**Kick-off memo: under-shelf carrier robot**

A firm that rents warehouse robots by the season needs an autonomous carrier that drives under a shelf, lifts it on a turntable and takes it to a picking station. Its units move between sites, meet careless users and worn floors, and must earn again the next day. We expect to build 300 a year. This is a middle-priced product, so cost matters, but not above uptime.

**Load.** 400 kg including the shelf, which is 900 mm square. Its centre of gravity is up to 1 m high and up to 100 mm off the turntable's centre.

**Shelves, fixed.** Underside 320 mm above the floor; four corner legs, 750 mm clear between them both ways. The robot must turn on the spot beneath, within a 1.0 m circle. Lift the feet at least 20 mm, in 4 s or less. Turn a shelf 90° in 4 s.

**Travel.** At least 1.4 m/s laden, stopping within 1.2 m. Floors have hollows of 8 mm over the robot's length and joints 4 mm high. Floors and shelf undersides carry printed codes at their centres; stop within 10 mm of them.

**Power.** Six hours of mixed work per charge. The firm's docks give 48 V, 15 A and press down on two contacts at the nose, 56 mm apart between centres and 265 mm above the floor. A pilot contact lies 88 mm left of the centreline, 262 mm high.

**Surroundings.** Indoors, 5 to 40 °C, dusty, with occasional spills from the goods. People walk nearby: ISO 3691-4 applies, and no finger may be caught at the moving top.

**Handling.** At most 170 kg. A dead unit must roll away by hand. A drive wheel must be changed on site within an hour, with hand tools.

---

The shelf leaves me 320 mm of height, and the codes above and below take the centre of the robot, since both are best read on the turning axis. Everything else has to fit round that.

I set the lowered top at 284 mm and the stroke at 60 mm. Raised, the top stands at 344 mm and lifts the feet by 24 mm. The ends are arcs about the turntable's axis, so the robot can turn between the shelf's legs.

**Weight on the driven wheels**

Two driven wheels across the middle let the robot turn on the spot; casters at the corners carry the rest. With about 135 kg of robot, a stop from 1.57 m/s in 1.2 s takes 535 × 1.31 = 700 N. The laden stop is held gentler than this, but I size the parts for it. At a friction of 0.6 the tyres need about 1,170 N pressed on them.

Springs alone could supply that, but the empty robot weighs only 1,320 N, so they would leave 150 N for four casters. Wheels fixed to a rigid frame would hang free over an 8 mm hollow. I therefore put each drive wheel and a rear caster on a rocker, with its pivot 188 mm behind the axle. The wheel's load then grows with the payload. A spring of 6.8 N/mm, compressed 23 mm, adds 156 N at the nose. I estimate 0.9 kN on each drive wheel under a centred shelf.

The rocker swings 2.4° each way. That gives the wheel about 10 mm against a line between the casters, and 9.6 mm with the casters trailing at their worst. The front casters are bolted rigidly, because a rocking front axle would narrow the base against tipping. The price is that one of them may carry 3.8 kN on a twisted floor; each is rated at 450 kg, or 4.4 kN.

Each wheel has a 400 W servo motor and a 20:1 hub reducer: 1.27 × 20 × 0.9 = 23 N m, or 230 N at the tread. Rolling resistance at 2% takes 105 N of the pair's 460 N, and the rest accelerates the robot at 0.66 m/s². The stop needs 35 N m a wheel, within the 60 N m peak. The reducer carries the wheel on its own sealed bearings, rated at 4 kN.

**Lifting round the cameras**

A central screw would stand where the cameras look. A scissor folded to 10° would need 4.3 / tan 10° = 24 kN of push. Four 20 × 5 ball screws at the corners leave the middle open, and one toothed belt keeps them level.

The load is 400 kg plus about 40 kg of moving parts, or 4.3 kN. At 85% efficiency the screws need 4.0 N m in all, which is 0.4 N m at the motor through 10:1, against its 1.27. I rate the lift at 6.5 kN, for the belt's sake. At 20 mm/s the motor turns at 2,400 rpm. With a shelf 100 mm off centre, one screw carries about 2.8 kN in a quick stop; it is rated at 15.2 kN. Four hardened 20 mm posts in 80 mm ball bushes take the side loads, so the screws don't. The motor's brake holds the load through the belt; the screws have no brakes of their own, so a torn belt would drop the shelf. Each screw must get a spring-applied brake that also closes if the belt tears while the lift is moving; its size and place are to be worked out.

The turntable runs on a four-point ball slewing ring with a 210 mm bore, which leaves the upper camera its view. A 200 W motor drives it at 40 × 7 = 280:1, giving about 150 N m. The shelf's inertia is about 54 kg m², so reaching 10 rpm in one second takes 57 N m. The pinion sees 21 N m, or 43 at the 300 N m peak, against the reducer's 50. No cable crosses this joint.

The load plate is 9.53 mm aluminium, 620 mm across, and weighs about 7 kg; steel would weigh 21. A skirt under it follows the stroke. Raised, its hem stands within 5 mm of the cover's edge, too little for a finger. A fixed gutter below catches what runs off the plate's rim and drains it into the wheel bays.

**A frame that 300 a year can pay for**

A cast frame would need patterns and much machining at this volume. Tube would waste height. I use laser-cut S235: a 4.76 mm floor, 7.94 mm decks and upright webs between them, located by tabs in slots and welded. After stress relief, all eight lift seats are faced and bored in one set-up, and each rocker's pin bores are reamed in line. Otherwise welding distortion would bind the screws and posts.

Rockers, carrier and brackets are also laser cut, and bent or tapped where needed. The cover's posts, the bearing blocks and the spacers at idlers and heat plates are turned aluminium. The pinion is hobbed and case hardened. The turntable's hub is turned aluminium.

Cover and shells are vacuum-formed ABS, trimmed on a router: one-sided tools suit the volume, but every wall needs draft. Below the side flaps, where trucks and pallets hit, the outside is 6.35 mm steel. The two lenses and the plate's liner are moulded. The charging contacts are copper in a milled acetal block.

**Stopping, power and wiring**

The scanner looks through a slot in the nose and guards forward travel. Behind there is only a contact edge, so reversing is held to 0.1 m/s. Stop buttons stand at both ends. A safety controller reads them and the wheel speeds, and removes torque on two channels.

The 48 V, 24 Ah battery slides out at the tail. It holds 1,152 Wh, or 192 W on average over six hours. Its plus pole stays cut off from the contacts at the nose until the board reads both the pilot and the charger's voltage.

Most cables run above the decks, and along each side they lie in a lidded duct. Those to the rockers and the carrier have slack for the travel. The tail's buttons and sockets stay on the frame, behind windows, so the rear shell comes off once its four screws are out and the edge's outside plug is pulled.

**Putting it together, and getting back in**

The frame is welded, machined and coated. The belt stands slack inside it, and the screw cartridges and lift drive come down within its loop. Rockers follow, pinned from outside, then casters and electrics. The carrier drops onto the nuts; ring, hub, battery and wiring follow. Then come the front shell, cover, plate and rear shell.

A wheel change means removing the plate, the covers and one bolted side rail: about 30 screws with the wheel's own. The lift stays untouched. A key switch opens the wheel brakes for pushing. If the battery is flat, an M8 screw through each rocker's nose, reached with the plate off, raises the drive wheels and leaves the robot on its casters.

**Against the memo**

- Shelf fit: met. 284 mm high under 320, 655 mm at the widest between legs 750 apart, turning within 892 mm of the 1,000 allowed.
- Lift: met by calculation on a level floor, 24 mm under the shelf and 3 s for the whole stroke. In a hollow the robot may stand lower than the shelf's feet, and 4 mm of that uses up the spare: how far the casters sink must be worked out, and the stroke lengthened to suit.
- Quarter turn: about 2.5 s with one-second ramps; to be tested.
- Payload: to be tested at 500 kg. I estimate 126 MPa at the inner web's motor notch in a quick stop. The floor's corner at each wheel bay is the other place to watch.
- Speed: met by calculation, 1.4 m/s laden, where the controller holds it, and 1.57 empty.
- Stopping: 0.94 m empty and 0.98 m laden by calculation, to be tested. With the shelf 100 mm ahead, a stop from 1.57 m/s in 1.2 s would need a friction of about 0.57, which a dusty floor may not give. Laden speed is therefore held to 1.4 m/s, and the laden ramp must last 1.4 s. So must the torque-off delay, which is still 1.2 s in the model and would cut that ramp short. The gentler ramp needs a friction of about 0.57 × 1.0 / 1.31 = 0.44. The 0.22 m left gives scanner and controller 0.16 s to react, which must still be checked.
- Shelf 100 mm aft: the nose would lift at about 33 N m a wheel. Starts are therefore ramped at 23, not at the peak.
- Hollows of 8 mm: met on new tyres, with 9.6 mm; 1.6 mm of wear on the drive tyres would use up the margin, so they must be changed before that, or the rockers given more swing.
- Joints of 4 mm: to be tested. I put the laden limit at 5 mm, taken rolling; a 10 mm step is beyond it.
- Stopping within 10 mm of a code: to be tested.
- Six hours: to be tested. Laden driving at full speed draws more than 192 W, so it depends on pauses. The firm has yet to tell us its share of driving; if the average comes out higher, the pack must grow.
- Docks: contact positions met, 56 mm apart and 265 high, with the pilot 88 left and 262 high; 15 A fills the pack in about 1.6 h.
- Mass: 135 kg is my estimate, and a sum of the parts comes nearer 149 kg. Both are under 170; to be weighed.
- ISO 3691-4: missed so far, and the rest to be tested. A torn belt would drop the shelf, and nothing senses a person beside the flanks while the robot turns on the spot. A safety-rated scanner with so small a head must still be confirmed. More safety scanners must join the nose's, to watch both flanks and the tail and stop any turn when someone is near; their places, and how they see past the shelf's legs, are to be worked out.
- Moving top: met at the cover, with a gap under 5 mm; missed between plate and shelf, where nothing guards the 36 mm that close during lifting. The lift must run only while the scanners find nobody within reach on any side.
- Temperature, dust and spills: to be tested. Twenty threaded holes in the plate open inside the skirt and would let a spill into the body; they need plugs.
- Rolling a dead unit: provided for in the open, to be tested; missed under a shelf. If its brakes have no power there, the shelf must be lifted off first, since the jacking threads lie under the plate. A socket at the tail must let a hand-held 24 V pack open the wheel brakes directly; its place beside the buttons, and how its current reaches both brakes past the drives, are to be worked out.
- One-hour wheel change: provided for, to be tested.
- Cost: not costed; parts and assembly must be priced at 300 a year before release.

**Still to be drawn**

The model that follows has none of these:

- Release waits for the screw brakes, the added scanners with their hold on the lift, the brake socket, the plate's plugs, the added stroke for hollows and the longer torque-off delay.

design.py (build123d, millimetres) builds the pieces and their assembly, and ends with product, the parts list, where each made piece names the folder of its shop programs. Its other words: bodies: what moves as one, the first standing still; joins: how the copies of a body hold; joints: a tree, each at 0 in the pose drawn; stops: copies that meet at the end of a range; couples: gears, screws, belts and cables; rolls: how it runs on the floor; springs: their two ends; cables: drawn only; order: each copy with the way it comes from, and how far; show: about six seconds of the product at work; along: threaded on before the wire is fixed; carries: the load of its use; yearly: how many are made in a year; spec: the ratings, loads, sizes and flows of such a product; turn: leaves its place by turning; drives: what moves each axis; tools: tool points with their payload. Part 1 of 5:

FILE: design.py
"""Under-shelf carrier robot for 400 kg: two drive wheels on bogies, four casters, a four-screw lift and a turntable."""

import functools
import math

from build123d import *


# Body. The nose points to -y, so the robot's left side is +x.
HALF_WIDTH = 325
END_R = 422  # both ends are arcs about the plate's axis
NOSE_Y = 414  # the flat on each end
CORNER_R = 40
SKIRT_Z = 25  # ground clearance
SEAM_Z = 232  # lower edge of the cover's rim
SEAM_GAP = 0.8
SKIN, SHELL_WALL = 4, 3.85  # walls of the formed cover and shells
COVER_WEB_R, SHELL_WEB_R, TAIL_WEB_R = 2.5, 1.5, 1
ROOT_R = 2.5  # at the foot of pockets and recesses
DRAFT = 1  # of the flaps and of the shells' sides

# Cover
RIM_CHAMFER, RIM_INSIDE = 5.5, 3.5
CROWN = [(300, 279.5), (370, 273.5), (440, 259)]  # radius and height of the domed top
BROW_HALF, BROW_SLOPE = 235, 30
BROW_Z = 283
BROW_FLAT_R = 327
BROW_FOOT = (390, 269)  # radius and height at which the brow has sunk into the dome
WELL_R = 313
FLAP_Y, FLAP_Z = 160, 78  # corner of a flap's foot
FLAP_LEAN = 12.5
FLAP_R = 80
POCKET_HALF, POCKET_Y, POCKET_Z = 56, 343, 260  # charging pocket: half width, back wall, floor
POCKET_DRAFT, POCKET_R, POCKET_LIP_R = 12, 7, 1.5
PILOT_X, PILOT_Y = 88, 369
PILOT_POCKET = (19, 50)
PILOT_POCKET_Z = 262
PAD_Y = 374
PAD = (102, 54)  # the insulator's pad, which shows in the pocket
CONTACT = (34, 44, 12.7)
CONTACT_X, CONTACT_TOP = 28, 265
PILOT = (14, 40)
WINDOW_GAP = 1

# Shells
SLOT_HALF, SLOT_Z = 209, (72, 108)  # scanner slot
RECESS_HALF, RECESS_Y, RECESS_Z = 24, 394, 125
RECESS_R = 4
SLOT_DRAFT = 3  # of slot and recess
STOP_Z, STOP_HOLE = 195, 22.3
BUTTON_Z, BUTTON_HOLE = 151, 19.2
SCANNER_Y = 385
SCANNER_NOTCH = (36, 402)  # width, and how far forward it runs in the slot's floor
LENS_ANGLE = 28.4  # from the nose
LENS_HALF, LENS_END_Z, LENS_LOW_Z = 100, 218, 203
LENS_GAP = 0.3
TAIL_RECESS_X, TAIL_RECESS_Y = 146, 374  # one on each side of the battery
PANEL_Z, INLET_HOLE, EDGE_HOLE = (160, STOP_Z), 21.3, 16.2  # the two rows on the tail's panels, and the holes of their sockets
PANEL_GAP, PANEL_TOP, PANEL_FOOT, PANEL_SHOULDER = 1, 222, (28, 324), 141  # the foot's width and tip
PANEL_SCREW_Y, PANEL_WINDOW = (332, 347), (41, 145, 217)  # the shell's window: width, bottom and top
EDGE, EDGE_ANGLE, EDGE_Z = (24, 25), 36, 41  # safety edge: depth and height, how far it runs to each side, its middle
EDGE_LEAD_ANGLE = 18.5  # its lead rises clear of a tail screw

# Plate
PLATE_D, PLATE_T, PLATE_TOP = 620, 9.53, 284
OPENING_D = 150
PLATE_EDGE, MOUTH_EDGE = 0.5, 0.25  # chamfers of rim and opening on both faces, and of the holes' mouths on top
DOWEL_HOLE = 4.2  # the two 4 mm dowels guide the plate onto its screws, whose grip carries the torque
PLATE_SCREW_R = 112.5
FIXTURE_R = (228, 258.5)  # M8 on the axes, and on the diagonals
INNER_HOLE_R, SKIRT_SCREW_R = 150, 262.5
PAIR_R, PAIR_OFFSETS = 244, (45, 59)  # pairs of M4 beside each axis

# Side strips
STRIP_HOLE_D, STRIP_HOLE_Y, STRIP_HOLE_Z = 18, 110, 49
STRIP_FACE = 326
STRIP_EDGE = 0.4  # chamfer on both faces

# Stock: sheet, and bright bar for posts and spacers
FLOOR_T, FRAME_T, DECK_T, BRACKET_T, BEND_R = 4.76, 6.35, 7.94, 3.04, 3.5
BAR_D, IDLER_BAR_D, SLEEVE_D = 15.875, 25.4, 7.938

# Welded frame: a floor, decks, and webs between them that stand with tabs in slots
FLOOR_Z, DECK_Z = 28, 100
FRAME_R, FRAME_NOSE = 413, 408
WAIST_Y, TONGUE_HALF = 226, 170  # the floor: its full width, and the tongue to each end
DECK_HALF, DECK_Y, DECK_END = 319, 98, 358
WELL_Y = (-118, 125)  # where the decks leave room for a drive unit
BAY_X, BAY_Y = 200, 90  # the floor is open beside each wheel
INNER_X, NOSE_X, CROSS_Y, NOSE_L = 188, 114, 208, 140  # inner faces of the webs, and a nose web's length
OUTER_TOE, OUTER_HEAD, OUTER_KNEE = 92, 112, 49  # an outer web's slanted end lets the wheel pass
MOTOR_NOTCH, ROCKER_NOTCH, TURN_NOTCH = (100, 57, 24), (33, 60, 5), (72, 79, 5)  # width, height of the bottom, corner radius
TUBE_GAP_Y = 171  # from here to the rear web the decks let the pivot tube down
REAR_DECK_EDGE = [(INNER_X + DECK_T, 140), (211, 140), (211, 169), (INNER_X + DECK_T, 169), (INNER_X + DECK_T, CROSS_Y), (204, CROSS_Y), (204, 216), (170, 242), (137, 242), (137, DECK_END)]  # clear of the bogie
SIDE_DECK_EDGE = [(247, 226), (247, 325)]
RAIL_Z, RAIL_SCREWS = (30.5, 95), [(STRIP_HOLE_Y, STRIP_HOLE_Z), (167, 82), (196, 44)]  # the bolted side rails
TAB, TAB_PLAY = 24, 0.2
CAMERA_HOLE, IDLER_HOLE, COLLAR_HOLE, BELT_HOLE = 58, 18, 32, 50  # in the floor; the last two are plugged
FLOOR_EDGE = 0.4  # chamfer under the floor, round its outline, its open and tapped holes and the slots of its plug welds

# Casters. On a twisted floor one front caster takes the load of both: 1.8 kN at rest, 3.8 kN in a quick stop with the shelf 100 ahead
CASTER_AT = (190, 290)
CASTER_D, CASTER_TRAIL, CASTER_SWEEP, CASTER_SHIFT = 75, 18, 69, 4  # a rocker shifts its caster fore and aft
CASTER_PLATE, CASTER_HOLES = (100, 85, 6), (40, 30)
CASTER_WEB, CASTER_WHEEL_W, CASTER_AXLE, STUD_L, CASTER_SCREW_L = 12, 32, 15, 25, 16

# Servo motors and reducers, frame size 60
MOTOR_SIDE, MOTOR_CORNERS, MOTOR_PILOT, MOTOR_PCD, MOTOR_FLANGE = 60, 80, 50, 70, 8
MOTOR_SHAFT, MOTOR_400, MOTOR_200, ENCODER_L = 14, 104, 76, 24
COUPLING_D = 28
HUB_RATIO, LIFT_RATIO, TURN_RATIO = 20, 10, 40
LIFT_DROP, TURN_DROP, ANGLE_FACE = 80, 95, 56  # a right-angle reducer's input: behind its flange with one stage and with two, and from its output

# Bogies. Each rocker carries a drive wheel ahead of its pivot and a rear caster behind it, and a spring presses its nose down with 156 N.
# The frame stands on a base 460 long. Under a centred shelf of 400 kg whose weight acts 1 m high, each drive wheel bears 0.9 kN, and the front casters
# stay down to 61 N m a wheel, or 33 with the shelf 100 aft; starts are ramped at the rated 23. Laden, it crosses steps of 5 mm.
WHEEL_D, WHEEL_W, TRACK = 200, 50, 540
WHEEL_RIM, WHEEL_WEB, WHEEL_PCD, WHEEL_PILOT = (150, 170), 10, 66, 40
HUB_FLANGE, HUB_PCD, HUB_PILOT, HUB_BACK, HUB_FACE = (120, 14), 102, 80, 28, 52
ROCKER_X, ROCKER_T, ROCKER_R, ROCKER_BOSS_R = 214, 12.7, 64, 23
ROCKER_KNEE, ROCKER_TAIL, ROCKER_CHIN = 225, 245, 78  # its tail passes over the rear web
ROCKER_NOSE, ROCKER_THROAT, ROCKER_NOSE_Z, ROCKER_TOP = -157, -108, (126, 152), 158  # its nose passes between the front deck and the duct
ROCKER_WINDOW, ROCKER_WINDOW_AT = 44, (108, 88)
ROCKER_SWING = 2.4  # 10 mm each way between the drive wheel and the casters
PIVOT_Y, PIVOT_Z = 188, 78
PIN_D, PIN_TIP, PIN_FLATS, PIN_FLATS_L, PIN_THREAD = 20, 16, 14, 7, 14
TUBE_D, BUSH, BUSH_FLANGE = 31, (23, 21.5), (30, 1.5)
SHIM, END_PLAY, HEAD_PLAY = (28, 0.5), 0.1, 0.6  # the shims are chosen to suit the welded frame
SHOE_TONGUE, SHOE_NECK = (25, 175), (219, 171, 229)  # the caster's shoe: its tongue's width and tip; the y at which it flares, to this x and this y
ROD_AT, ROD_L, ROD_Z, ROD_SLOT = (252, -132), 145, 85, (24, 16)  # the tab swings 3 mm each way along its slot
STOP_TAB, BUFFER, JACK_AT = (46, 9.53), (28, 12), (236, -163)
SPRING, SPRING_COILS, SPRING_FREE, SPRING_L = (44, 4), 6, 79, 56  # outside and wire; 6.8 N/mm
SPRING_CAP, SPRING_SPIGOT, CAP_BORE = (44.45, 5), (35, 6), 10.5
SPRING_SEAT = (6.35, 1.5)  # width and depth of its groove in the stop tab
GUARD_R, GUARD_DEPTH, GUARD_WALL, GUARD_Z = 107, 68, 2.6, 70
GUARD_SCREW_R, GUARD_SCREW_ANGLE = 72, 15

# Lift
STROKE = 60
SCREW_AT, SCREW_D, SCREW_LEAD, SCREW_TOP, SCREW_END = (160, 135), 20, 5, 268, 12
SCREW_FOOT = 38  # with its pulley drawn off through the floor, a new belt passes under a screw's end
NUT_BODY, NUT_FLANGE, NUT_PCD = (36, 51), (58, 44, 10), 47
NUT_SPACER = (62, 9.53)  # keeps the nut a lead short of the thread's end
SEAT_DEPTH, BLOCK_SEAT, GUIDE_SEAT, BLOCK_PLAY = 1.5, 80, 54.1, 0.04  # all eight seats are faced and bored in one set-up of the welded frame
BEARING, LOCK_NUT = (15, 32, 9), (25, 8)  # 7002
BLOCK_FLANGE, BLOCK_BODY, BLOCK_HOLES, BLOCK_BORE = (72, 8), (44, 18), (15, 26), 27
BELT_PITCH, BELT_TEETH, BELT_W, BELT_BACK, BELT_LAND = 5, 291, 20, 1.17, 0.57  # HTD 5M
PULLEY_TEETH, PULLEY_Z, PULLEY_FLANGE, PULLEY_FACE, PULLEY_HUB = 24, 35, (42, 1.5), 22, (27, 8)
IDLER_D, IDLER_W, SPACER_BORE = 40, 24, 8.5
LIFT_FACE_Z = 76
CRADLE = (41.5, 73, 74)  # half its trough, half its span, its width
CRADLE_SLOTS, TENSION, TENSION_Z = (61, 18), 5, 118
GUIDE_AT, GUIDE_D, GUIDE_L = (100, 180), 20, 165
GUIDE_BUSH, GUIDE_FLANGE, GUIDE_PCD, GUIDE_SINK = (32, 80), (54, 8), 43, 5.1  # long bushes: the two rows of balls take the raised carrier's moment
COLLAR_D, STOP_TUBE, STOP_RELIEF, LIFT_BUFFER_L = 30, (31.75, 21, 15), (27, 1), 6
CARRIER_Z, CARRIER_T, CARRIER_HOLE = 209, 9.53, 170
CARRIER_EDGE = [(55, -184), (80, -202), (125, -202), (194, -162), (194, -108), (150, -60), (150, 60), (194, 108), (194, 162), (125, 202), (55, 202), (38, 234)]
SWITCH_Y, SWITCH_X, SWITCH_L, SWITCH_NUT, SWITCH_SETTING = -129, -60, 45, (17, 4), 3
FLAG_X, FLAG_Z = -40, 130
SWITCH_Z = (FLAG_Z, FLAG_Z + STROKE)  # the flag's edge passes a switch at each end of the stroke

# Turntable
MODULE, RING_TEETH, PINION_TEETH, BACKLASH = 2.5, 140, 20, 0.25
RING_BORE, RING_RACE, RING_H, RING_STEP, RING_BALL = 210, 274, 34, 6, 12.7
RING_PCD = (236, 306)
RING_SEAT, RING_SEAT_DEPTH = 282, 0.5  # faced in one set-up with the bores of the ring's dowels and of the reducer's pilot
ZERO_SEAT, ZERO_SEAT_DEPTH = 30, 2.5  # sinks the zero switch's nut below its sensing face
ZERO_MARK_D, ZERO_MARK_DEPTH, ZERO_GAP = 20, 6, 2.5  # the M12 switch is on under the ring's face and off under the mark (IEC 60947-5-2)
RING_DOWEL, RING_PLAY, PILOT_PLAY = (10, 16), 0.04, 0.02  # four dowels centre the ring by its bore
PINION_BORE, PINION_W, PINION_RISE = 16, 30, 17
HUB_D, HUB_SPIGOT, HUB_THREAD, HEAD_SINK, DOWEL_DEPTH = 330, 4, 16.5, 8.5, 9
LINER_WALL, LINER_LIP, LINER_Z = 2.4, (168, 2.4), 195  # the plate clamps its lip
GATE_FLAT = 1  # a flat on the lip keeps the gate's vestige off the hub
PANE_D, PANE_T = 152, 3  # closes the liner over the upward camera
SKIRT_R, SKIRT_HOLE_R, SKIRT_LOW, SKIRT_WALL, SKIRT_DRAFT = 308, 252, 221, 2.6, 1  # fills the well through the whole stroke

# A fixed gutter round the skirt's hem keeps cables off it, and leads what runs off the plate to the floor beside the wheels
GUTTER_R, GUTTER_HOLE_R, GUTTER_H, GUTTER_LIP, GUTTER_WALL = (297, 315.5), 292, 57, 16, 2.4
GUTTER_CORNER_R, GUTTER_DRAFT, GUTTER_LIP_DRAFT = 4.5, 3, 5
SPOUT, SPOUT_HOLE, SPOUT_AT = (9.525, 1, 30), 9.6, (305.5, 20)  # outside, wall and length

# What holds the covers
POST_R, POST_ANGLE, POST_L = 286, 38, 92
LUG_T, LUG_W, LUG_R, GLUE = 12, 30, 403, 0.15
LUG_ANGLES = (21, 46)  # from the nose: on the floor, and on the deck
COVER_LUG = (276, 320, 348, 13)  # radii of its toe, heel and back, and the toe's height; the toe carries the gutter
COVER_LUG_LEG = 15
TAIL_BRACKET, TAIL_FOOT_R, TAIL_SCREW_Z = (20, 42), 399, 32  # width and height; its screw in the frame, and the shell's above its foot
LENS_WALL, LENS_FLANGE, LENS_DRAFT = 2.4, 6, 0.7
LIGHT_BOARD, LIGHT_Y, LIGHT_Z, LIGHT_SCREW_X = (150, 18), 400, 221, 60

# Electrics: length, width and height of each unit, and where it stands
BATTERY, BATTERY_Y = (226, 144, 178), 308
HANDLE, HANDLE_BAR, HANDLE_Z = (116, 26, 16), 6, 95  # on its back
STRAP_T, STRAP_R, STRAP_W, STRAP_SCREW_X, STRAP_Y = 2.28, 2.5, 40, 129, 342
BATTERY_PAD, PAD_SQUEEZE = (60, 30, 3), 1
BATTERY_STOP, BATTERY_STOP_X = (24, 160, 30), 70  # foot, width and height
DRIVE, DRIVE_X, DRIVE_Y = (92, 30, 54), 199, (272, 306)
HEAT_PLATE_X, HEAT_PLATE_Y, HEAT_SPACER = (119, 276), (256, 357), (12.7, 6.6, 15)  # each bridges a rear caster
HEAT_SCREW_AT = [(STRAP_SCREW_X, 268), (266, 290)]
COMPUTER, COMPUTER_AT = (110, 90, 40), (155, -300)
RADIO, RADIO_AT = (64, 50, 24), (255, -230)
SAFETY, SAFETY_AT = (80, 48, 50), (0, -320)
CONVERTER_24, CONVERTER_24_AT = (64, 56, 30), (-255, -230)
CONVERTER_12, CONVERTER_12_AT = (44, 36, 20), (110, -232)
SIDE_UNIT_Y = 193  # the units on the side decks bridge the gap over the pivot tube
FUSE, FUSE_AT = (56, 34, 30), (-301, SIDE_UNIT_Y)
BUS, BUS_AT = (56, 54, 36), (275, SIDE_UNIT_Y)
CONTACTOR, CHARGE_AT, MAIN_AT = (46, 46, 50), (-296, -166), (-260, SIDE_UNIT_Y)
DIODE, DIODE_AT = (50, 34, 16), (-115, -232)
PRECHARGE, PRECHARGE_AT = (40, 26, 22), (-149, 205)
RESISTOR, RESISTOR_AT = (90, 40, 20), (-105, 68)
SCANNER, SCANNER_AT, SCANNER_BACK = (80, 80, 32), (0, -367), (31, 58)  # depth and height of its part behind the slot
SCANNER_HEAD, SCANNER_TOP = (25, 32), 103  # the head widens upward
SPEAKER, SPEAKER_AT, SPEAKER_HOLES, SPEAKER_MOUTH = (52, 52, 32), (-110, -68), 21, 44
CAMERA, CAMERA_Z, CAMERA_HOLES = (64, 50, 36), (100, 178), 12
BOARD, BOARD_AT, BOARD_HOLES, BOARD_T, STANDOFF_L = (120, 84), (-155, -299), (55, 37), 1.6, 10
SHIELD, SHIELD_POST_L = (132, 96, 3), 45  # keeps drips and swarf off the board
DUCT, DUCT_X, DUCT_SCREW_AT, DUCT_POST_L, DUCT_GAP = (25, 340, 40), 210.5, (204.5, 158), 65, 200
LID_T, LID_GROOVE = 1, (0.5, 2)  # the duct's lid snaps into a groove so deep and high
TIE, TIE_BUNDLE, TIE_EYE = (4.8, 1.3), 23, 2
STRAP_TIE_X, STRAP_BUNDLE, ARM_TIE_Z = 80, 9, 195
LEAD_D, LEAD_TIE_Z, TERMINAL_ANGLE = 6, 172, 27  # the charging leads run down the contact arms
EAR, EAR_T, SOCKET = 10, 2, (10, 14, 8)
INSULATOR_T, INSULATOR_X, INSULATOR_HOLES, SLEEVE_PLAY = 19.05, (-74, 102), (63.5, 14), 0.3  # the sleeves stand proud of a floor that is milled on both sides
ARM_W, ARM_R, ARM_Y, ARM_FOOT = 22, 5, -332, (-306, -290)
STOP_HEAD, STOP_RISE, STOP_TRAVEL, BUTTON_TRAVEL = 37, 34, 5, 2.5
LOCK, KEYWAY, KEY_TURN = (13, 18), (2, 7, 15), 45
PLUG_OUTLET = (20, 21)  # below the edge plug's axis, and behind the panel

LOW = (Align.CENTER, Align.CENTER, Align.MIN)
HIGH = (Align.CENTER, Align.CENTER, Align.MAX)
CORNERS = [(-1, -1), (1, -1), (-1, 1), (1, 1)]  # front right, front left, rear right, rear left
FRONT = Plane.XZ  # its normal points out of the nose
SIDE = Plane.YZ


def tan(angle):
    return math.tan(math.radians(angle))


def polar(r, angle):
    return r * math.cos(math.radians(angle)), r * math.sin(math.radians(angle))


def circle_of(r, count, start=0):
    return [polar(r, start + k * 360 / count) for k in range(count)]


def four(x, y):
    return [(sx * x, sy * y) for sx, sy in CORNERS]


def moved(spots, by):
    return [(x + by[0], y + by[1]) for x, y in spots]


def both(spots):
    """Spots on the left side, and their mirror images on the right, which come first."""
    return [(side * x, y) for side in (-1, 1) for x, y in spots]


def flap_y(z):
    """The slanted edge of a flap at height z."""
    return FLAP_Y + (z - FLAP_Z) * tan(FLAP_LEAN)


CORNER_Y = math.sqrt((END_R - CORNER_R) ** 2 - (HALF_WIDTH - CORNER_R) ** 2)
SLOT_Y = math.sqrt(END_R**2 - SLOT_HALF**2)
SHELL_TOP = SEAM_Z - SEAM_GAP
PLATE_Z = PLATE_TOP - PLATE_T
PLATE_SCREWS = circle_of(PLATE_SCREW_R, 6)
FIXTURE_HOLES = circle_of(FIXTURE_R[0], 4) + circle_of(FIXTURE_R[1], 4, 45)
INNER_HOLES = circle_of(INNER_HOLE_R, 12)
SKIRT_HOLES = circle_of(SKIRT_SCREW_R, 12)
PAIR_HOLES = [spot for offset in PAIR_OFFSETS for spot in four(PAIR_R, offset) + four(offset, PAIR_R)]

SIDES = (-1, 1)  # right, left
FLOOR_TOP, DECK_TOP, CARRIER_TOP = FLOOR_Z + FLOOR_T, DECK_Z + DECK_T, CARRIER_Z + CARRIER_T
STRIP_X, RAIL_X, OUTER_X = [STRIP_FACE - k * FRAME_T for k in (1, 2, 3)]
SEAT_Z, REAR_Y = DECK_TOP - SEAT_DEPTH, CROSS_Y + DECK_T
CASTERS, SCREWS, GUIDES = four(*CASTER_AT), four(*SCREW_AT), four(*GUIDE_AT)
POSTS = four(*polar(POST_R, 90 - POST_ANGLE))
FLOOR_LUGS, DECK_LUGS = [both([polar(LUG_R, angle - 90)]) for angle in LUG_ANGLES]
FLOOR_BRACKETS, DECK_BRACKETS = [both([polar(TAIL_FOOT_R, 90 - angle)]) for angle in LUG_ANGLES]
MOTOR_HOLES = circle_of(MOTOR_PCD / 2, 4, 45)
NUT_ANGLES = (45, 90, 135, 225, 270, 315)
NUT_HOLES, GUIDE_HOLES = [polar(NUT_PCD / 2, angle) for angle in NUT_ANGLES], circle_of(GUIDE_PCD / 2, 4, 45)
SPACER_HOLES, GUARD_HOLES = circle_of(NUT_PCD / 2, 2), both([polar(GUARD_SCREW_R, GUARD_SCREW_ANGLE)])
HUB_HOLES, WHEEL_HOLES = circle_of(HUB_PCD / 2, 6), circle_of(WHEEL_PCD / 2, 6)
INNER_RING_HOLES, OUTER_RING_HOLES = [circle_of(d / 2, 12, 15) for d in RING_PCD]
DOWELS, RING_DOWELS = INNER_HOLES[1::6], circle_of((RING_BORE - RING_PLAY - RING_DOWEL[0]) / 2, 4)
SPOUTS = four(*SPOUT_AT)


def round_each(spots, centres):
    return [spot for centre in centres for spot in moved(spots, centre)]


def ears(size, at=(0, 0)):
    return moved([(side * (size[0] + EAR) / 2, 0) for side in SIDES], at)


def lengthwise(spots, at):
    """The spots of a unit that stands along y."""
    return moved([(-y, x) for x, y in spots], at)


# Webs: thickness, from where to where each runs, where its tabs are, and each copy's origin and heading
CROSS_HALF = (OUTER_X - NOSE_X) / 2
WEBS = {
    "inner web": (DECK_T, (-CROSS_Y, CROSS_Y), (-186, 186), [(side * (INNER_X + DECK_T / 2), 0, 90) for side in SIDES]),
    "rear web": (DECK_T, (-OUTER_X, OUTER_X), (-288, -160, -70, 70, 160, 288), [(0, CROSS_Y + DECK_T / 2, 0)]),
    "cross web": (FRAME_T, (-CROSS_HALF, CROSS_HALF), (-60, 60), [(side * (NOSE_X + CROSS_HALF), -CROSS_Y - FRAME_T / 2, 0) for side in SIDES]),
    "pivot web": (FRAME_T, (OUTER_TOE, REAR_Y), (146,), [(side * (OUTER_X + FRAME_T / 2), 0, 90) for side in SIDES]),
    "outer web": (FRAME_T, (OUTER_TOE, REAR_Y), (170,), [(side * (OUTER_X + FRAME_T / 2), 0, 270) for side in SIDES]),
    "nose web": (FRAME_T, (0, NOSE_L), (23, 120), [(side * (NOSE_X + FRAME_T / 2), y, heading) for y, heading in ((-CROSS_Y - FRAME_T, 270), (REAR_Y, 90)) for side in SIDES]),
}

AXLE_Z, ROCKER_FACE, ROCKER_MIDDLE = WHEEL_D / 2, ROCKER_X + ROCKER_T, ROCKER_X + ROCKER_T / 2
RODS = both([ROD_AT])
SHIM_X = (INNER_X + DECK_T, OUTER_X - SHIM[1])
TUBE_X = (SHIM_X[0] + SHIM[1] + END_PLAY + BUSH_FLANGE[1], SHIM_X[1] - END_PLAY - BUSH_FLANGE[1])
NOSE_TRAVEL = round((PIVOT_Y - ROD_AT[1] + BUFFER[0] / 2) * tan(ROCKER_SWING), 1)
STOP_TAB_Z = DECK_TOP + BUFFER[1] + NOSE_TRAVEL
SPRING_Z = STOP_TAB_Z + STOP_TAB[1] - SPRING_SEAT[1]
BUFFER_Z = (DECK_TOP, STOP_TAB_Z + STOP_TAB[1] + NOSE_TRAVEL)

SHOULDER_Z, NUT_Z, BUSH_TOP = SEAT_Z + BLOCK_FLANGE[1], CARRIER_Z - NUT_SPACER[1], SEAT_Z + GUIDE_BUSH[1]
PULLEY_R = PULLEY_TEETH * BELT_PITCH / (2 * math.pi)
PULLEY_L = 2 * PULLEY_FLANGE[1] + PULLEY_FACE + PULLEY_HUB[1]
BELT_Z = PULLEY_Z + PULLEY_FLANGE[1] + PULLEY_FACE / 2
IDLER_R = IDLER_D / 2 + BELT_BACK
IDLERS = [(side * (PULLEY_R + IDLER_R), -SCREW_AT[1] - PULLEY_R - IDLER_R) for side in SIDES]
LIFT_Y = IDLERS[1][1] - (BELT_TEETH * BELT_PITCH - 4 * sum(SCREW_AT) + 2 * IDLERS[1][0] - math.pi * (3 * PULLEY_R + IDLER_R)) / 2
# The belt runs anticlockwise from the motor: each wheel's centre, pitch radius, the angle at which it runs on, and its wrap
BELT_WHEELS = [((0, LIFT_Y), PULLEY_R, 180, 180), (IDLERS[1], IDLER_R, 180, -90), (SCREWS[1], PULLEY_R, 270, 90), (SCREWS[3], PULLEY_R, 0, 90),
               (SCREWS[2], PULLEY_R, 90, 90), (SCREWS[0], PULLEY_R, 180, 90), (IDLERS[0], IDLER_R, 90, -90)]
PULLEYS = SCREWS + [(0, LIFT_Y)]
CRADLE_SCREWS = moved(four(*CRADLE_SLOTS), (0, LIFT_Y))
CRADLE_FRONT = LIFT_Y - CRADLE[2] / 2
TENSION_Y = CRADLE_FRONT - FRAME_T - TENSION - 1  # the back of the lug that the tension screw pulls against
SWITCH_SCREWS = [(SWITCH_X - 22, SWITCH_Y + side * 9) for side in SIDES]
FLAG_SCREWS = [(FLAG_X + x, SWITCH_Y) for x in (19, 31)]

PINION_Y, PINION_Z = MODULE * (RING_TEETH + PINION_TEETH) / 2, CARRIER_Z + PINION_RISE
RING_Z, GUTTER_Z = CARRIER_TOP - RING_SEAT_DEPTH, DECK_TOP + POST_L + COVER_LUG[3]
HUB_Z = RING_Z + RING_STEP + RING_H
HUB_T, LINER_TOP = PLATE_Z - HUB_Z, PLATE_Z
ZERO_AT = polar(RING_PCD[1] / 2, -60)

DRIVES = [(side * DRIVE_X, y) for side in SIDES for y in DRIVE_Y]
DRIVE_SCREWS = round_each(ears(DRIVE), DRIVES)
FRONT_UNIT_SCREWS = [*ears(COMPUTER, COMPUTER_AT), *ears(RADIO, RADIO_AT), *ears(SAFETY, SAFETY_AT), *ears(CONVERTER_24, CONVERTER_24_AT), *ears(CONVERTER_12, CONVERTER_12_AT),
                     *lengthwise(ears(CONTACTOR), CHARGE_AT), *ears(DIODE, DIODE_AT)]
SIDE_UNIT_SCREWS = [*lengthwise(ears(FUSE), FUSE_AT), *lengthwise(ears(CONTACTOR), MAIN_AT), *lengthwise(ears(BUS), BUS_AT)]
PRECHARGE_SCREWS = lengthwise(ears(PRECHARGE), PRECHARGE_AT)
UNIT_SCREWS = FRONT_UNIT_SCREWS + SIDE_UNIT_SCREWS + PRECHARGE_SCREWS
FLOOR_UNIT_SCREWS = [*ears(RESISTOR, RESISTOR_AT), *ears(SCANNER, SCANNER_AT), *moved(four(SPEAKER_HOLES, SPEAKER_HOLES), SPEAKER_AT)]
DUCT_SCREWS, HEAT_SCREWS = four(*DUCT_SCREW_AT), both(HEAT_SCREW_AT)
PANEL_Y, PANEL_SCREW_X = TAIL_RECESS_Y - SHELL_WALL - PANEL_GAP, RECESS_HALF - PANEL_FOOT[0] / 2
PANEL_SCREWS = both([(TAIL_RECESS_X + PANEL_SCREW_X, y) for y in PANEL_SCREW_Y])
STANDOFFS = moved(four(*BOARD_HOLES), BOARD_AT)
BATTERY_TOP, BATTERY_BACK = FLOOR_TOP + BATTERY[2], BATTERY_Y + BATTERY[1] / 2
STRAP_Z = BATTERY_TOP + BATTERY_PAD[2] - PAD_SQUEEZE
STRAP_SCREWS = [(side * STRAP_SCREW_X, STRAP_Y) for side in SIDES]
BATTERY_STOP_SCREWS = [(side * BATTERY_STOP_X, BATTERY_BACK + 16) for side in SIDES]
CAMERA_FEET = [(CAMERA[0] / 2 + 22, side * CAMERA_HOLES) for side in SIDES]
ARM_SCREWS = [(side * INSULATOR_HOLES[0], y) for side in SIDES for y in ARM_FOOT]
INSULATOR_SCREWS = moved(four(*INSULATOR_HOLES), (0, -PAD_Y))
INSULATOR_Z, CONTACT_Z, PILOT_Z = POCKET_Z - INSULATOR_T, CONTACT_TOP - CONTACT[2], PILOT_POCKET_Z - CONTACT[2]
CONTACTS = [(side * CONTACT_X, -PAD_Y) for side in SIDES]
PILOT_AT, TERMINAL_Z = (PILOT_X, -PILOT_Y), INSULATOR_Z - SLEEVE_PLAY

# Tapped holes of the frame's plates and of the carrier, by thread size
CASTER_STUDS, BLOCK_SCREWS, GUIDE_SCREWS = round_each(four(*CASTER_HOLES), CASTERS[:2]), round_each(four(*BLOCK_HOLES), SCREWS), round_each(GUIDE_HOLES, GUIDES)
CASTER_SCREWS = round_each(four(*CASTER_HOLES), CASTERS[2:])
FLOOR_THREADS = {4: FLOOR_UNIT_SCREWS + CAMERA_FEET + BATTERY_STOP_SCREWS, 5: FLOOR_BRACKETS}
DECK_THREADS = {3: STANDOFFS, 4: FRONT_UNIT_SCREWS + PRECHARGE_SCREWS, 5: GUIDE_SCREWS + SWITCH_SCREWS + DUCT_SCREWS,
                6: BLOCK_SCREWS + CRADLE_SCREWS + ARM_SCREWS + STRAP_SCREWS + both(HEAT_SCREW_AT[:1]), 8: CASTER_STUDS, 10: RODS}
FRONT_THREADS = {size: [(x, y) for x, y in spots if y < 0] for size, spots in DECK_THREADS.items()}
REAR_THREADS = {side: {size: [(x, y) for x, y in spots if y > 0 and x * side > 0] for size, spots in DECK_THREADS.items()} for side in SIDES}
SIDE_THREADS = {4: [(abs(x), y) for x, y in SIDE_UNIT_SCREWS], 5: DECK_BRACKETS[1:], 6: HEAT_SCREW_AT[1:]}  # one pattern serves both sides
CARRIER_THREADS = {4: FLAG_SCREWS, 8: INNER_RING_HOLES}


def holes(d, spots):
    """Round holes, as a sketch to subtract."""
    with BuildSketch() as circles:
        with Locations(*spots):
            Circle(d / 2)
    return circles.sketch


def turned(*profile):
    """A body of revolution about z, from its outline as radius and height."""
    with BuildPart() as body:
        with BuildSketch(FRONT):
            Polygon(*profile, align=None)
        revolve(axis=Axis.Z)
    return body.part


def ring(outside, bore, height, edge=0):
    with BuildPart() as body:
        with BuildSketch():
            Circle(outside / 2)
            Circle(bore / 2, mode=Mode.SUBTRACT)
        extrude(amount=height)
        if edge:
            chamfer(body.edges().filter_by(GeomType.CIRCLE), edge)
    return body.part


def bent(spine, thickness, radius, width):
    """A strip of sheet, bent at right angles along spine (x and z of its middle plane)."""
    points = [Vector(point) for point in spine]
    lefts = [(b - a).normalized().rotate(Axis.Z, 90) for a, b in zip(points, points[1:])]
    mitres = [lefts[0], *[a + b for a, b in zip(lefts, lefts[1:])], lefts[-1]]
    with BuildPart() as strip:
        with BuildSketch(FRONT) as section:
            left, right = [[p + m * side * thickness / 2 for p, m in zip(points, mitres)] for side in (1, -1)]
            Polygon(*[(p.X, p.Y) for p in right + left[::-1]], align=None)
            for k in range(1, len(points) - 1):
                inner, outer = (left[k], right[k]) if lefts[k - 1].cross(lefts[k]).Z > 0 else (right[k], left[k])
                fillet(section.vertices().sort_by_distance(inner)[0], radius)
                fillet(section.vertices().sort_by_distance(outer)[0], radius + thickness)
        extrude(amount=width / 2, both=True)
    return strip.part


# ---------------------------------------------------------------- covers


def plan(inset=0, lean=0):
    """The body from above; lean spreads the front half's sides toward the middle."""
    half, nose = HALF_WIDTH - inset, NOSE_Y - inset
    with BuildSketch() as outline:
        Circle(END_R - inset)
        narrow, wide = half - (nose - CORNER_Y) * tan(lean), half + (nose + CORNER_Y) * tan(lean)
        Polygon((-narrow, -nose), (narrow, -nose), (wide, nose), (-wide, nose), align=None, mode=Mode.INTERSECT)
        fillet([v for v in outline.vertices() if abs(v.X) > HALF_WIDTH - CORNER_R], CORNER_R - inset)
    return outline.sketch


def flap_outline(grow=0):
    """From the side: all that belongs to the cover, with the flap carried on to the floor."""
    reach, top, side = END_R + 50, PLATE_TOP + 20, grow / math.cos(math.radians(FLAP_LEAN))
    half = [(flap_y(0) + side, 0), (flap_y(SEAM_Z - grow) + side, SEAM_Z - grow), (reach, SEAM_Z - grow), (reach, top)]
    with BuildSketch() as outline:
        Polygon(*half, *[(-y, z) for y, z in reversed(half)], align=None)
        fillet([v for v in outline.vertices() if v.Y > 0 and abs(v.X) < END_R], FLAP_R - grow)
    return outline.sketch


def pocket(centre, size, floor, grow):
    """A drafted pocket in the cover's top; grown by the wall, it is the bulge beneath."""
    with BuildPart() as room:
        with BuildSketch(Plane.XY.offset(floor - grow)):
            with Locations(centre):
                spread = grow * tan(45 - POCKET_DRAFT / 2)
                RectangleRounded(size[0] + 2 * spread, size[1] + 2 * spread, POCKET_R + spread)
        extrude(amount=PLATE_TOP - floor + 2 * SKIN, taper=-POCKET_DRAFT)
        fillet(room.edges().group_by(Axis.Z)[0], ROOT_R + 0.9 * grow)
    return room.part


@functools.cache
def cover_body(inset=0, low=FLAP_Z - 10):
    """The cover as a solid lump; inset by the wall, it is the room inside."""
    with BuildPart() as lump:
        with BuildSketch(Plane.XY.offset(low)):
            add(plan(inset - (SEAM_Z - low) * tan(DRAFT)))
        extrude(amount=PLATE_TOP - low, taper=DRAFT)
        crown = [(r, z - inset) for r, z in CROWN]
        with BuildSketch(FRONT):
            with BuildLine():
                ThreePointArc(*crown)
                Polyline(crown[-1], (crown[-1][0], 0), (0, 0), (0, crown[0][1]), crown[0])
            make_face()
        revolve(axis=Axis.Z, mode=Mode.INTERSECT)
        dome = max((f for f in lump.faces() if f.bounding_box().min.Z > SEAM_Z and f.geom_type != GeomType.PLANE), key=lambda f: f.area)
        rim = [e for e in dome.edges() if math.hypot((e @ 0.5).X, (e @ 0.5).Y) > WELL_R]
        chamfer(rim, RIM_INSIDE if inset else RIM_CHAMFER)
        with BuildPart(mode=Mode.PRIVATE) as brows:
            with BuildSketch(FRONT):
                foot, flat = (BROW_FOOT[0], BROW_FOOT[1] - inset), (BROW_FLAT_R - inset / 8, BROW_Z - inset)
                Polygon((CROWN[0][0] - 20, POCKET_Z), (foot[0], POCKET_Z), foot, flat, (CROWN[0][0] - 20, flat[1]), align=None)
            revolve(axis=Axis.Z)
            with BuildSketch(FRONT.offset(-END_R)):
                with Locations((0, BROW_Z - inset)):
                    half, drop = BROW_HALF - inset * tan(BROW_SLOPE / 2), BROW_Z - POCKET_Z
                    run = drop / tan(BROW_SLOPE)
                    Polygon((half + run, -drop), (half - run, drop), (run - half, drop), (-half - run, -drop), align=None)
            extrude(amount=2 * END_R, mode=Mode.INTERSECT)
        for brow in brows.solids().sort_by(Axis.Y):
            add(brow)
        for centre, size, floor in (((0, -END_R), (2 * POCKET_HALF, 2 * (END_R - POCKET_Y)), POCKET_Z), ((PILOT_X, -PILOT_Y), PILOT_POCKET, PILOT_POCKET_Z)):
            add(pocket(centre, size, floor, inset), mode=Mode.SUBTRACT)
            beside = lambda p: abs(p.X - centre[0]) < size[0] / 2 + 2 * SKIN and abs(p.Y - centre[1]) < size[1] / 2 + 3 * SKIN
            roof = [e for f in lump.faces() if f.area > 10000 and f.bounding_box().min.Z > SEAM_Z for e in f.edges()]
            lip = [e for e in roof if beside(e @ 0) and beside(e @ 1) and (e @ 0.5).Y > 3 * SKIN - NOSE_Y and e.geom_type != GeomType.CIRCLE]
            fillet(lip, COVER_WEB_R if inset else POCKET_LIP_R)
    return lump.part


def cover_windows():
    with BuildSketch() as windows:
        Circle(WELL_R)
        with Locations((0, -PAD_Y)):
            RectangleRounded(PAD[0] + 2 * WINDOW_GAP, PAD[1] + 2 * WINDOW_GAP, 4 + WINDOW_GAP)
        with Locations((PILOT_X, -PILOT_Y)):
            RectangleRounded(PILOT[0] + 2 * WINDOW_GAP, PILOT[1] + 2 * WINDOW_GAP, 3 + WINDOW_GAP)
    return windows.sketch


def make_cover():
    with BuildPart() as cover:
        add(cover_body())
        add(cover_body(SKIN, FLAP_Z - 20), mode=Mode.SUBTRACT)
        with BuildSketch(SIDE):
            add(flap_outline())
            Rectangle(4 * END_R, 2 * FLAP_Z, mode=Mode.SUBTRACT)
        extrude(amount=END_R, both=True, mode=Mode.INTERSECT)
        with BuildSketch(Plane.XY.offset(SEAM_Z)):
            add(cover_windows())
        extrude(amount=PLATE_TOP, mode=Mode.SUBTRACT)
    return cover.part


@functools.cache
def shell_body(front, inset=0, over=10, spare=0):
    """An end shell as a solid lump that runs past its trimmed edges; inset by the wall, it is the room inside."""
    with BuildPart() as lump:
        with BuildSketch(Plane.XY.offset(SKIRT_Z - over - spare)):
            add(plan(inset, DRAFT))
            with Locations((0, over - flap_y(SKIRT_Z))):
                Rectangle(4 * END_R, 4 * END_R, align=(Align.CENTER, Align.MIN), mode=Mode.SUBTRACT)
        extrude(amount=SHELL_TOP - SKIRT_Z + 2 * (over + spare))
        if front:
            with BuildPart(mode=Mode.SUBTRACT) as slot:
                spread = 2 * (NOSE_Y - SLOT_Y - 10) * tan(SLOT_DRAFT)
                with BuildSketch(FRONT.offset(SLOT_Y - inset)):
                    with Locations((0, sum(SLOT_Z) / 2)):
                        Rectangle(2 * HALF_WIDTH, SLOT_Z[1] - SLOT_Z[0] + 2 * inset - spread)
                extrude(amount=END_R - SLOT_Y + SKIN, taper=-SLOT_DRAFT)
                fillet(slot.edges().filter_by(Axis.X).group_by(Axis.Y)[-1], ROOT_R + 1.08 * inset)
        for x, y in [(0, RECESS_Y)] if front else both([(TAIL_RECESS_X, TAIL_RECESS_Y)]):
            with BuildPart(mode=Mode.SUBTRACT) as recess:
                with BuildSketch(FRONT.offset(y - inset)):
                    with Locations((x, RECESS_Z - inset)):
                        RectangleRounded(2 * (RECESS_HALF + inset), PLATE_TOP, RECESS_R + inset, align=(Align.CENTER, Align.MIN))
                extrude(amount=END_R - y + SKIN, taper=-SLOT_DRAFT)
                fillet(recess.edges().group_by(Axis.Y)[-1], ROOT_R + 1.08 * inset)
            if inset:  # the hot sheet rounds the inner corners beside a recess
                skin = lump.faces().filter_by(Plane.XZ).group_by(Axis.Y)[0] if front else [f for f in lump.faces().filter_by(GeomType.CYLINDER) if f.area > 30000]
                fillet([e for f in skin for e in f.edges() if abs((e @ 0.5).X - x) < RECESS_HALF + 2 * SKIN and (e @ 0.5).Z > RECESS_Z - 2 * SKIN], SHELL_WEB_R if front else TAIL_WEB_R)
    return lump.part


def lens_outline(grow=0, top=SHELL_TOP):
    """The lens as seen square on: a straight top and a bowed lower edge."""
    half = LENS_HALF + grow
    with BuildSketch() as outline:
        with BuildLine():
            ThreePointArc((-half, LENS_END_Z - 0.7 * grow), (0, LENS_LOW_Z - grow), (half, LENS_END_Z - 0.7 * grow))
            Polyline((half, LENS_END_Z - 0.7 * grow), (half, top), (-half, top), (-half, LENS_END_Z - 0.7 * grow))
        make_face()
        fillet(outline.vertices().group_by(Axis.Y)[0], 3 + grow)
    return outline.sketch


def lens_plane(side):
    return Plane((0, 0, 0), x_dir=(*polar(1, side * LENS_ANGLE), 0), z_dir=(*polar(1, side * LENS_ANGLE - 90), 0))


def shell(front):
    with BuildPart() as skin:
        add(shell_body(front))
        add(shell_body(front, SHELL_WALL, 20), mode=Mode.SUBTRACT)
        with BuildSketch(SIDE):
            with Locations((0, SKIRT_Z)):
                Rectangle(2 * END_R, PLATE_TOP - SKIRT_Z, align=(Align.MAX, Align.MIN))
            add(flap_outline(SEAM_GAP), mode=Mode.SUBTRACT)
        extrude(amount=END_R, both=True, mode=Mode.INTERSECT)
    return skin.part


def scanner_notch():
    with BuildSketch() as notch:
        with Locations((0, SLOT_Z[0] - 2 * SKIN)):
            RectangleRounded(SCANNER_NOTCH[0], SLOT_Z[1] - SLOT_Z[0] + 2 * SKIN - 3.5, 3.5, align=(Align.CENTER, Align.MIN))
    return notch.sketch


def make_front_shell():
    with BuildPart() as front:
        add(shell(True))
        for side in (-1, 1):
            with BuildSketch(lens_plane(side).offset(RECESS_Y)):
                add(lens_outline(LENS_GAP, PLATE_TOP))
            extrude(amount=CORNER_R, mode=Mode.SUBTRACT)
        with BuildSketch(FRONT.offset(SLOT_Y)):
            with Locations((0, STOP_Z)):
                Circle(STOP_HOLE / 2)
            with Locations((0, BUTTON_Z)):
                Circle(BUTTON_HOLE / 2)
        extrude(amount=END_R - SLOT_Y, mode=Mode.SUBTRACT)
        with BuildSketch(FRONT.offset(SCANNER_NOTCH[1])):  # the scanner's head looks out here
            add(scanner_notch())
        extrude(amount=SLOT_Y - END_R, mode=Mode.SUBTRACT)
    return front.part


TAIL_SCREWS = [Rot(0, 0, side * angle) * Location(FRONT.offset(END_R)) * Pos(0, z + TAIL_SCREW_Z) for angle, z in zip(LUG_ANGLES, (FLOOR_TOP, DECK_TOP)) for side in SIDES]


def panel_windows():
    width, low, top = PANEL_WINDOW
    with BuildSketch() as windows:
        with Locations(*both([(TAIL_RECESS_X, low)])):
            RectangleRounded(width, top - low, RECESS_R, align=LOW[1:])
    return windows.sketch


def make_rear_shell():  # the service door: buttons and sockets stay on the frame and look through its windows
    with BuildPart() as rear:
        add(shell(False))
        with BuildSketch(FRONT.offset(TAIL_RECESS_Y - 2 * SKIN)):
            add(panel_windows())
        extrude(amount=END_R - TAIL_RECESS_Y, mode=Mode.SUBTRACT)
        with Locations(*TAIL_SCREWS):
            Hole(6 / 2, 2 * SKIN)
    return rear.part

def make_safety_edge():
    depth, height = EDGE
    with BuildPart() as edge:
        extrude(plan(-depth), height / 2, both=True)
        chamfer(edge.edges().group_by(Axis.Z)[0] + edge.edges().group_by(Axis.Z)[-1], 6)
        extrude(plan(), height, both=True, mode=Mode.SUBTRACT)
        with BuildSketch():
            Polygon((0, 0), polar(2 * END_R, -90 - EDGE_ANGLE), polar(2 * END_R, EDGE_ANGLE - 90), align=None)
        extrude(amount=height, both=True, mode=Mode.INTERSECT)
    return edge.part


TAIL_FACE = math.sqrt((END_R - SHELL_WALL) ** 2 - (TAIL_BRACKET[0] / 2) ** 2) - TAIL_FOOT_R
TAIL_SPINE = [(-9, BRACKET_T / 2), (TAIL_FACE - BRACKET_T / 2, BRACKET_T / 2), (TAIL_FACE - BRACKET_T / 2, TAIL_BRACKET[1])]


def make_tail_bracket():
    with BuildPart() as bracket:
        add(bent(TAIL_SPINE, BRACKET_T, BEND_R, TAIL_BRACKET[0]))
        Hole(6 / 2)
        with BuildSketch(SIDE):
            add(holes(5, [(0, TAIL_SCREW_Z)]))  # M5
        extrude(amount=2 * TAIL_FACE, mode=Mode.SUBTRACT)
    return bracket.part


def make_plate():
    with BuildPart() as plate:
        with BuildSketch():
            Circle(PLATE_D / 2)
            Circle(OPENING_D / 2, mode=Mode.SUBTRACT)
            with Locations(*FIXTURE_HOLES):
                Circle(8 / 2, mode=Mode.SUBTRACT)  # M8
            with Locations(*INNER_HOLES, *SKIRT_HOLES, *PAIR_HOLES):
                Circle(4 / 2, mode=Mode.SUBTRACT)  # M4
            with Locations(*DOWELS):
                Circle(DOWEL_HOLE / 2, mode=Mode.SUBTRACT)
        extrude(amount=PLATE_T)
        chamfer([e for e in plate.edges().filter_by(GeomType.CIRCLE) if e.radius > 10], PLATE_EDGE)
        with Locations(*[(x, y, PLATE_T) for x, y in PLATE_SCREWS]):
            CounterBoreHole(6.6 / 2, 11 / 2, 6.5)
        chamfer([e for e in plate.edges().group_by(Axis.Z)[-1] if e.radius < 10], MOUTH_EDGE)
    return plate.part


# ---------------------------------------------------------------- lights, lugs and contacts


def lens_layer(grow, inner, outer):
    """What lies within the lens's outline, between two radii of the nose."""
    with BuildPart() as layer:
        with BuildSketch(FRONT.offset(RECESS_Y)):
            add(lens_outline(grow + LENS_GAP, SHELL_TOP + min(grow, 0) + LENS_GAP / 2))
        extrude(amount=CORNER_R, taper=LENS_DRAFT)
        add(ring(2 * outer, 2 * inner, PLATE_TOP).rotate(Axis.Z, 90), mode=Mode.INTERSECT)
    return layer.part


LENS_SEAT = END_R - SHELL_WALL


def lens_lump():
    with BuildPart() as lump:
        add(lens_layer(0, LENS_SEAT - LENS_WALL, END_R))
        add(lens_layer(LENS_FLANGE, LENS_SEAT - LENS_WALL, LENS_SEAT))
    return lump.part


def make_lens():
    with BuildPart() as lens:
        add(lens_lump())
        add(lens_layer(-2, RECESS_Y, END_R - LENS_WALL), mode=Mode.SUBTRACT)
        reach = math.sqrt((END_R - LENS_WALL / 2) ** 2 - LIGHT_SCREW_X**2) - LIGHT_Y
        with BuildSketch(FRONT.offset(LIGHT_Y)):  # bosses for the light board
            add(holes(5.4, [(side * LIGHT_SCREW_X, LIGHT_Z) for side in SIDES]))
        extrude(amount=reach, taper=-LENS_DRAFT)
        with BuildSketch(FRONT.offset(LIGHT_Y)):
            add(holes(2.55, [(side * LIGHT_SCREW_X, LIGHT_Z) for side in SIDES]))
        extrude(amount=reach - LENS_WALL / 2, taper=LENS_DRAFT, mode=Mode.SUBTRACT)
    return lens.part


def make_light_board():
    with BuildPart() as board:
        with BuildSketch():
            RectangleRounded(*LIGHT_BOARD, 2)
            add(holes(3.2, [(side * LIGHT_SCREW_X, 0) for side in SIDES]), mode=Mode.SUBTRACT)
        extrude(amount=BOARD_T)
    return board.part


def make_shell_lug():
    with BuildPart() as lug:
        with BuildSketch() as outline:
            with Locations((1.5, 0)):
                Rectangle(LUG_W, LUG_W)
            with Locations((-LUG_R, 0)):
                Circle(LENS_SEAT, mode=Mode.INTERSECT)
            fillet(outline.vertices().group_by(Axis.X)[0], 8)
            Circle(6 / 2, mode=Mode.SUBTRACT)  # heat-set insert M5
        extrude(amount=LUG_T)
    return lug.part


def make_cover_lug():
    toe, heel, back, height = COVER_LUG
    seat, roof = DECK_TOP + POST_L, BROW_Z - SKIN - GLUE
    knee = BROW_FLAT_R - SKIN / 8
    fall = (back - knee) * (BROW_Z - BROW_FOOT[1]) / (BROW_FOOT[0] - knee)
    with BuildPart() as lug:
        with BuildSketch() as outline:
            leg, chin = heel + COVER_LUG_LEG, roof - fall - height
            Polygon((toe, seat), (leg, seat), (leg, chin + leg - back), (back, chin), (back, roof - fall), (knee, roof), (heel, roof), (heel, seat + height), (toe, seat + height), align=None)
            fillet(outline.vertices().sort_by_distance((heel, seat + height))[0], 3)
        extrude(amount=LUG_T)
        with BuildSketch(FRONT.offset(-seat)):
            add(holes(5.5, [(POST_R, LUG_T / 2)]))
        extrude(amount=-height, mode=Mode.SUBTRACT)
    return lug.part


POST_THREAD = 16


def make_cover_post():
    with BuildPart() as post:
        Cylinder(BAR_D / 2, POST_L, align=LOW)
        chamfer(post.edges().filter_by(GeomType.CIRCLE), 0.5)
        Cylinder(5 / 2, POST_THREAD, align=LOW, mode=Mode.SUBTRACT)  # M5
        with Locations((0, 0, POST_L)):
            Cylinder(5 / 2, POST_THREAD, align=HIGH, mode=Mode.SUBTRACT)
    return post.part


CONTACT_R, CONTACT_THREAD, NEST_PLAY = 3.5, 10.3, 0.15
SLEEVE_BORE, SLEEVE_HOLE, SLEEVE_EDGE = 5.3, 8.2, 0.2


def contact_block(size):
    with BuildPart() as block:
        with BuildSketch():
            RectangleRounded(size[0], size[1], CONTACT_R)
        extrude(amount=CONTACT[2])
        chamfer(block.edges().group_by(Axis.Z)[-1], 1)
        Cylinder(5 / 2, CONTACT_THREAD, align=LOW, mode=Mode.SUBTRACT)  # M5
    return block.part


def make_contact():
    return contact_block(CONTACT)


def make_pilot_contact():
    return contact_block(PILOT)


def spacer(outside, bore, length, edge=0.5):
    with BuildPart() as body:
        add(ring(outside, bore, length))
        chamfer([e for e in body.edges().filter_by(GeomType.CIRCLE) if e.radius > (outside + bore) / 4], edge)
    return body.part


def make_contact_sleeve():  # rigid: carries the current and the screw's clamp (2.5 N m) through the insulator
    return spacer(SLEEVE_D, SLEEVE_BORE, CONTACT_Z - TERMINAL_Z, SLEEVE_EDGE)


def make_pilot_sleeve():
    return spacer(SLEEVE_D, SLEEVE_BORE, PILOT_Z - TERMINAL_Z, SLEEVE_EDGE)


def insulator_outlines():
    """Its base, its pad, and the nests of the contacts and of the pilot contact."""
    def rounded(at, size, radius, play=0):
        with BuildSketch() as outline:
            with Locations(at):
                RectangleRounded(size[0] + 2 * play, size[1] + 2 * play, radius + play)
        return outline.sketch
    return (rounded((sum(INSULATOR_X) / 2, 2 - PAD_Y), (INSULATOR_X[1] - INSULATOR_X[0], PAD[1] + 4), 4), rounded((0, -PAD_Y), PAD, 4),
            [rounded(at, CONTACT, CONTACT_R, NEST_PLAY) for at in CONTACTS], rounded(PILOT_AT, PILOT, CONTACT_R, NEST_PLAY))


def make_insulator():
    base, pad, nests, pilot_nest = insulator_outlines()
    with BuildPart() as insulator:
        extrude(base, CONTACT_Z - INSULATOR_Z)
        with BuildSketch():
            add(pad)
            add(nests, mode=Mode.SUBTRACT)
        extrude(amount=INSULATOR_T)
        with BuildSketch(Plane.XY.offset(PILOT_Z - INSULATOR_Z)):
            add(pilot_nest)
        extrude(amount=INSULATOR_T, mode=Mode.SUBTRACT)
        with BuildSketch():
            add(holes(SLEEVE_HOLE, CONTACTS + [PILOT_AT]))
            add(holes(4.5, INSULATOR_SCREWS))
        extrude(amount=INSULATOR_T, mode=Mode.SUBTRACT)
    return insulator.part


ARM_SPINE = [(ARM_FOOT[1] + 10, DECK_TOP + FLOOR_T / 2), (ARM_Y, DECK_TOP + FLOOR_T / 2), (ARM_Y, INSULATOR_Z - FLOOR_T / 2), (-PAD_Y - INSULATOR_HOLES[1] - 9, INSULATOR_Z - FLOOR_T / 2)]
ARM_THREADS = [(-PAD_Y + side * INSULATOR_HOLES[1], 0) for side in SIDES]


def make_contact_arm():
    with BuildPart() as arm:
        add(bent(ARM_SPINE, FLOOR_T, ARM_R, ARM_W))
        with BuildSketch():
            add(holes(6.6, [(y, 0) for y in ARM_FOOT]))
            add(holes(4, ARM_THREADS))  # M4
        extrude(amount=INSULATOR_Z, mode=Mode.SUBTRACT)
        with BuildSketch(SIDE.offset(ARM_Y)):
            add(holes(5, [(0, ARM_TIE_Z)]))  # M5, for a cable tie
        extrude(amount=FLOOR_T, both=True, mode=Mode.SUBTRACT)
    return arm.part


# ---------------------------------------------------------------- frame


def web_outline(name, notches=()):
    _, (start, end), tabs, _ = WEBS[name]
    with BuildSketch() as outline:
        with Locations(((start + end) / 2, FLOOR_TOP)):
            Rectangle(end - start, DECK_Z - FLOOR_TOP, align=LOW[1:])
        with Locations(*[(u, FLOOR_Z + 0.5) for u in tabs]):
            Rectangle(TAB, DECK_TOP - FLOOR_Z - 1, align=LOW[1:])
        for u, (width, bottom, radius) in notches:
            with Locations((u, bottom)):
                RectangleRounded(width, DECK_Z, radius, align=LOW[1:], mode=Mode.SUBTRACT)
    return outline.sketch


def outer_web(name, pivot=False):
    with BuildPart() as plate:
        with BuildSketch():
            add(web_outline(name))
            Polygon((OUTER_TOE, OUTER_KNEE), (OUTER_HEAD, DECK_Z), (OUTER_TOE, DECK_Z), align=None, mode=Mode.SUBTRACT)
            add(holes(6, RAIL_SCREWS), mode=Mode.SUBTRACT)  # M6
            if pivot:
                add(holes(PIN_D, [(PIVOT_Y, PIVOT_Z)]), mode=Mode.SUBTRACT)  # H7, reamed in line with the inner web
        extrude(amount=FRAME_T)
    return plate.part


def make_pivot_web():
    return outer_web("pivot web", pivot=True)


def make_outer_web():
    return outer_web("outer web")


def make_inner_web():
    with BuildPart() as plate:
        with BuildSketch():
            add(web_outline("inner web", [(0, MOTOR_NOTCH)]))
            add(holes(PIN_TIP, [(PIVOT_Y, PIVOT_Z)]), mode=Mode.SUBTRACT)  # H7
        extrude(amount=DECK_T)
    return plate.part


def make_rear_web():
    with BuildPart() as plate:
        with BuildSketch():
            add(web_outline("rear web", [(-ROCKER_MIDDLE, ROCKER_NOTCH), (0, TURN_NOTCH), (ROCKER_MIDDLE, ROCKER_NOTCH)]))
        extrude(amount=DECK_T)
    return plate.part


def plain_web(name):
    with BuildPart() as plate:
        extrude(web_outline(name), FRAME_T)
    return plate.part


def make_cross_web():
    return plain_web("cross web")


def make_nose_web():
    return plain_web("nose web")


def pin_head(play=0):
    with BuildSketch() as head:
        Circle((PIN_D + play) / 2)
        Rectangle(PIN_FLATS + play, 2 * PIN_D, mode=Mode.INTERSECT)
    return head.sketch


SUNK_HEAD = 13.44  # ISO 10642 M6


def make_side_rail():
    """It bridges the wheel, keeps the pivot pin in and from turning, and comes off with its strip for a wheel change."""
    with BuildPart() as rail:
        with BuildSketch():
            with Locations((0, RAIL_Z[0])):
                RectangleRounded(2 * CROSS_Y, RAIL_Z[1] - RAIL_Z[0], 5, align=LOW[1:])
            with Locations(*both([(PIVOT_Y, PIVOT_Z)])):
                add(pin_head(HEAD_PLAY), mode=Mode.SUBTRACT)
        extrude(amount=FRAME_T)
        with Locations(*[(u, z, FRAME_T) for u, z in both(RAIL_SCREWS)]):
            CounterSinkHole(6.6 / 2, SUNK_HEAD / 2, counter_sink_angle=90)
    return rail.part


def tab_slots():
    with BuildSketch() as slots:
        for thickness, _, tabs, places in WEBS.values():
            with Locations(*[Pos(x, y) * Rot(0, 0, heading) * Pos(u, 0) for x, y, heading in places for u in tabs]):
                Rectangle(TAB + TAB_PLAY, thickness + TAB_PLAY)
    return slots.sketch


def thread_holes(threads):
    with BuildSketch() as pattern:
        for size, spots in threads.items():
            if spots:
                add(holes(size, spots))
    return pattern.sketch


FLOOR_OPENINGS = [(CAMERA_HOLE, (0, 0)), (SPEAKER_MOUTH, SPEAKER_AT), *[(IDLER_HOLE, spot) for spot in IDLERS]]
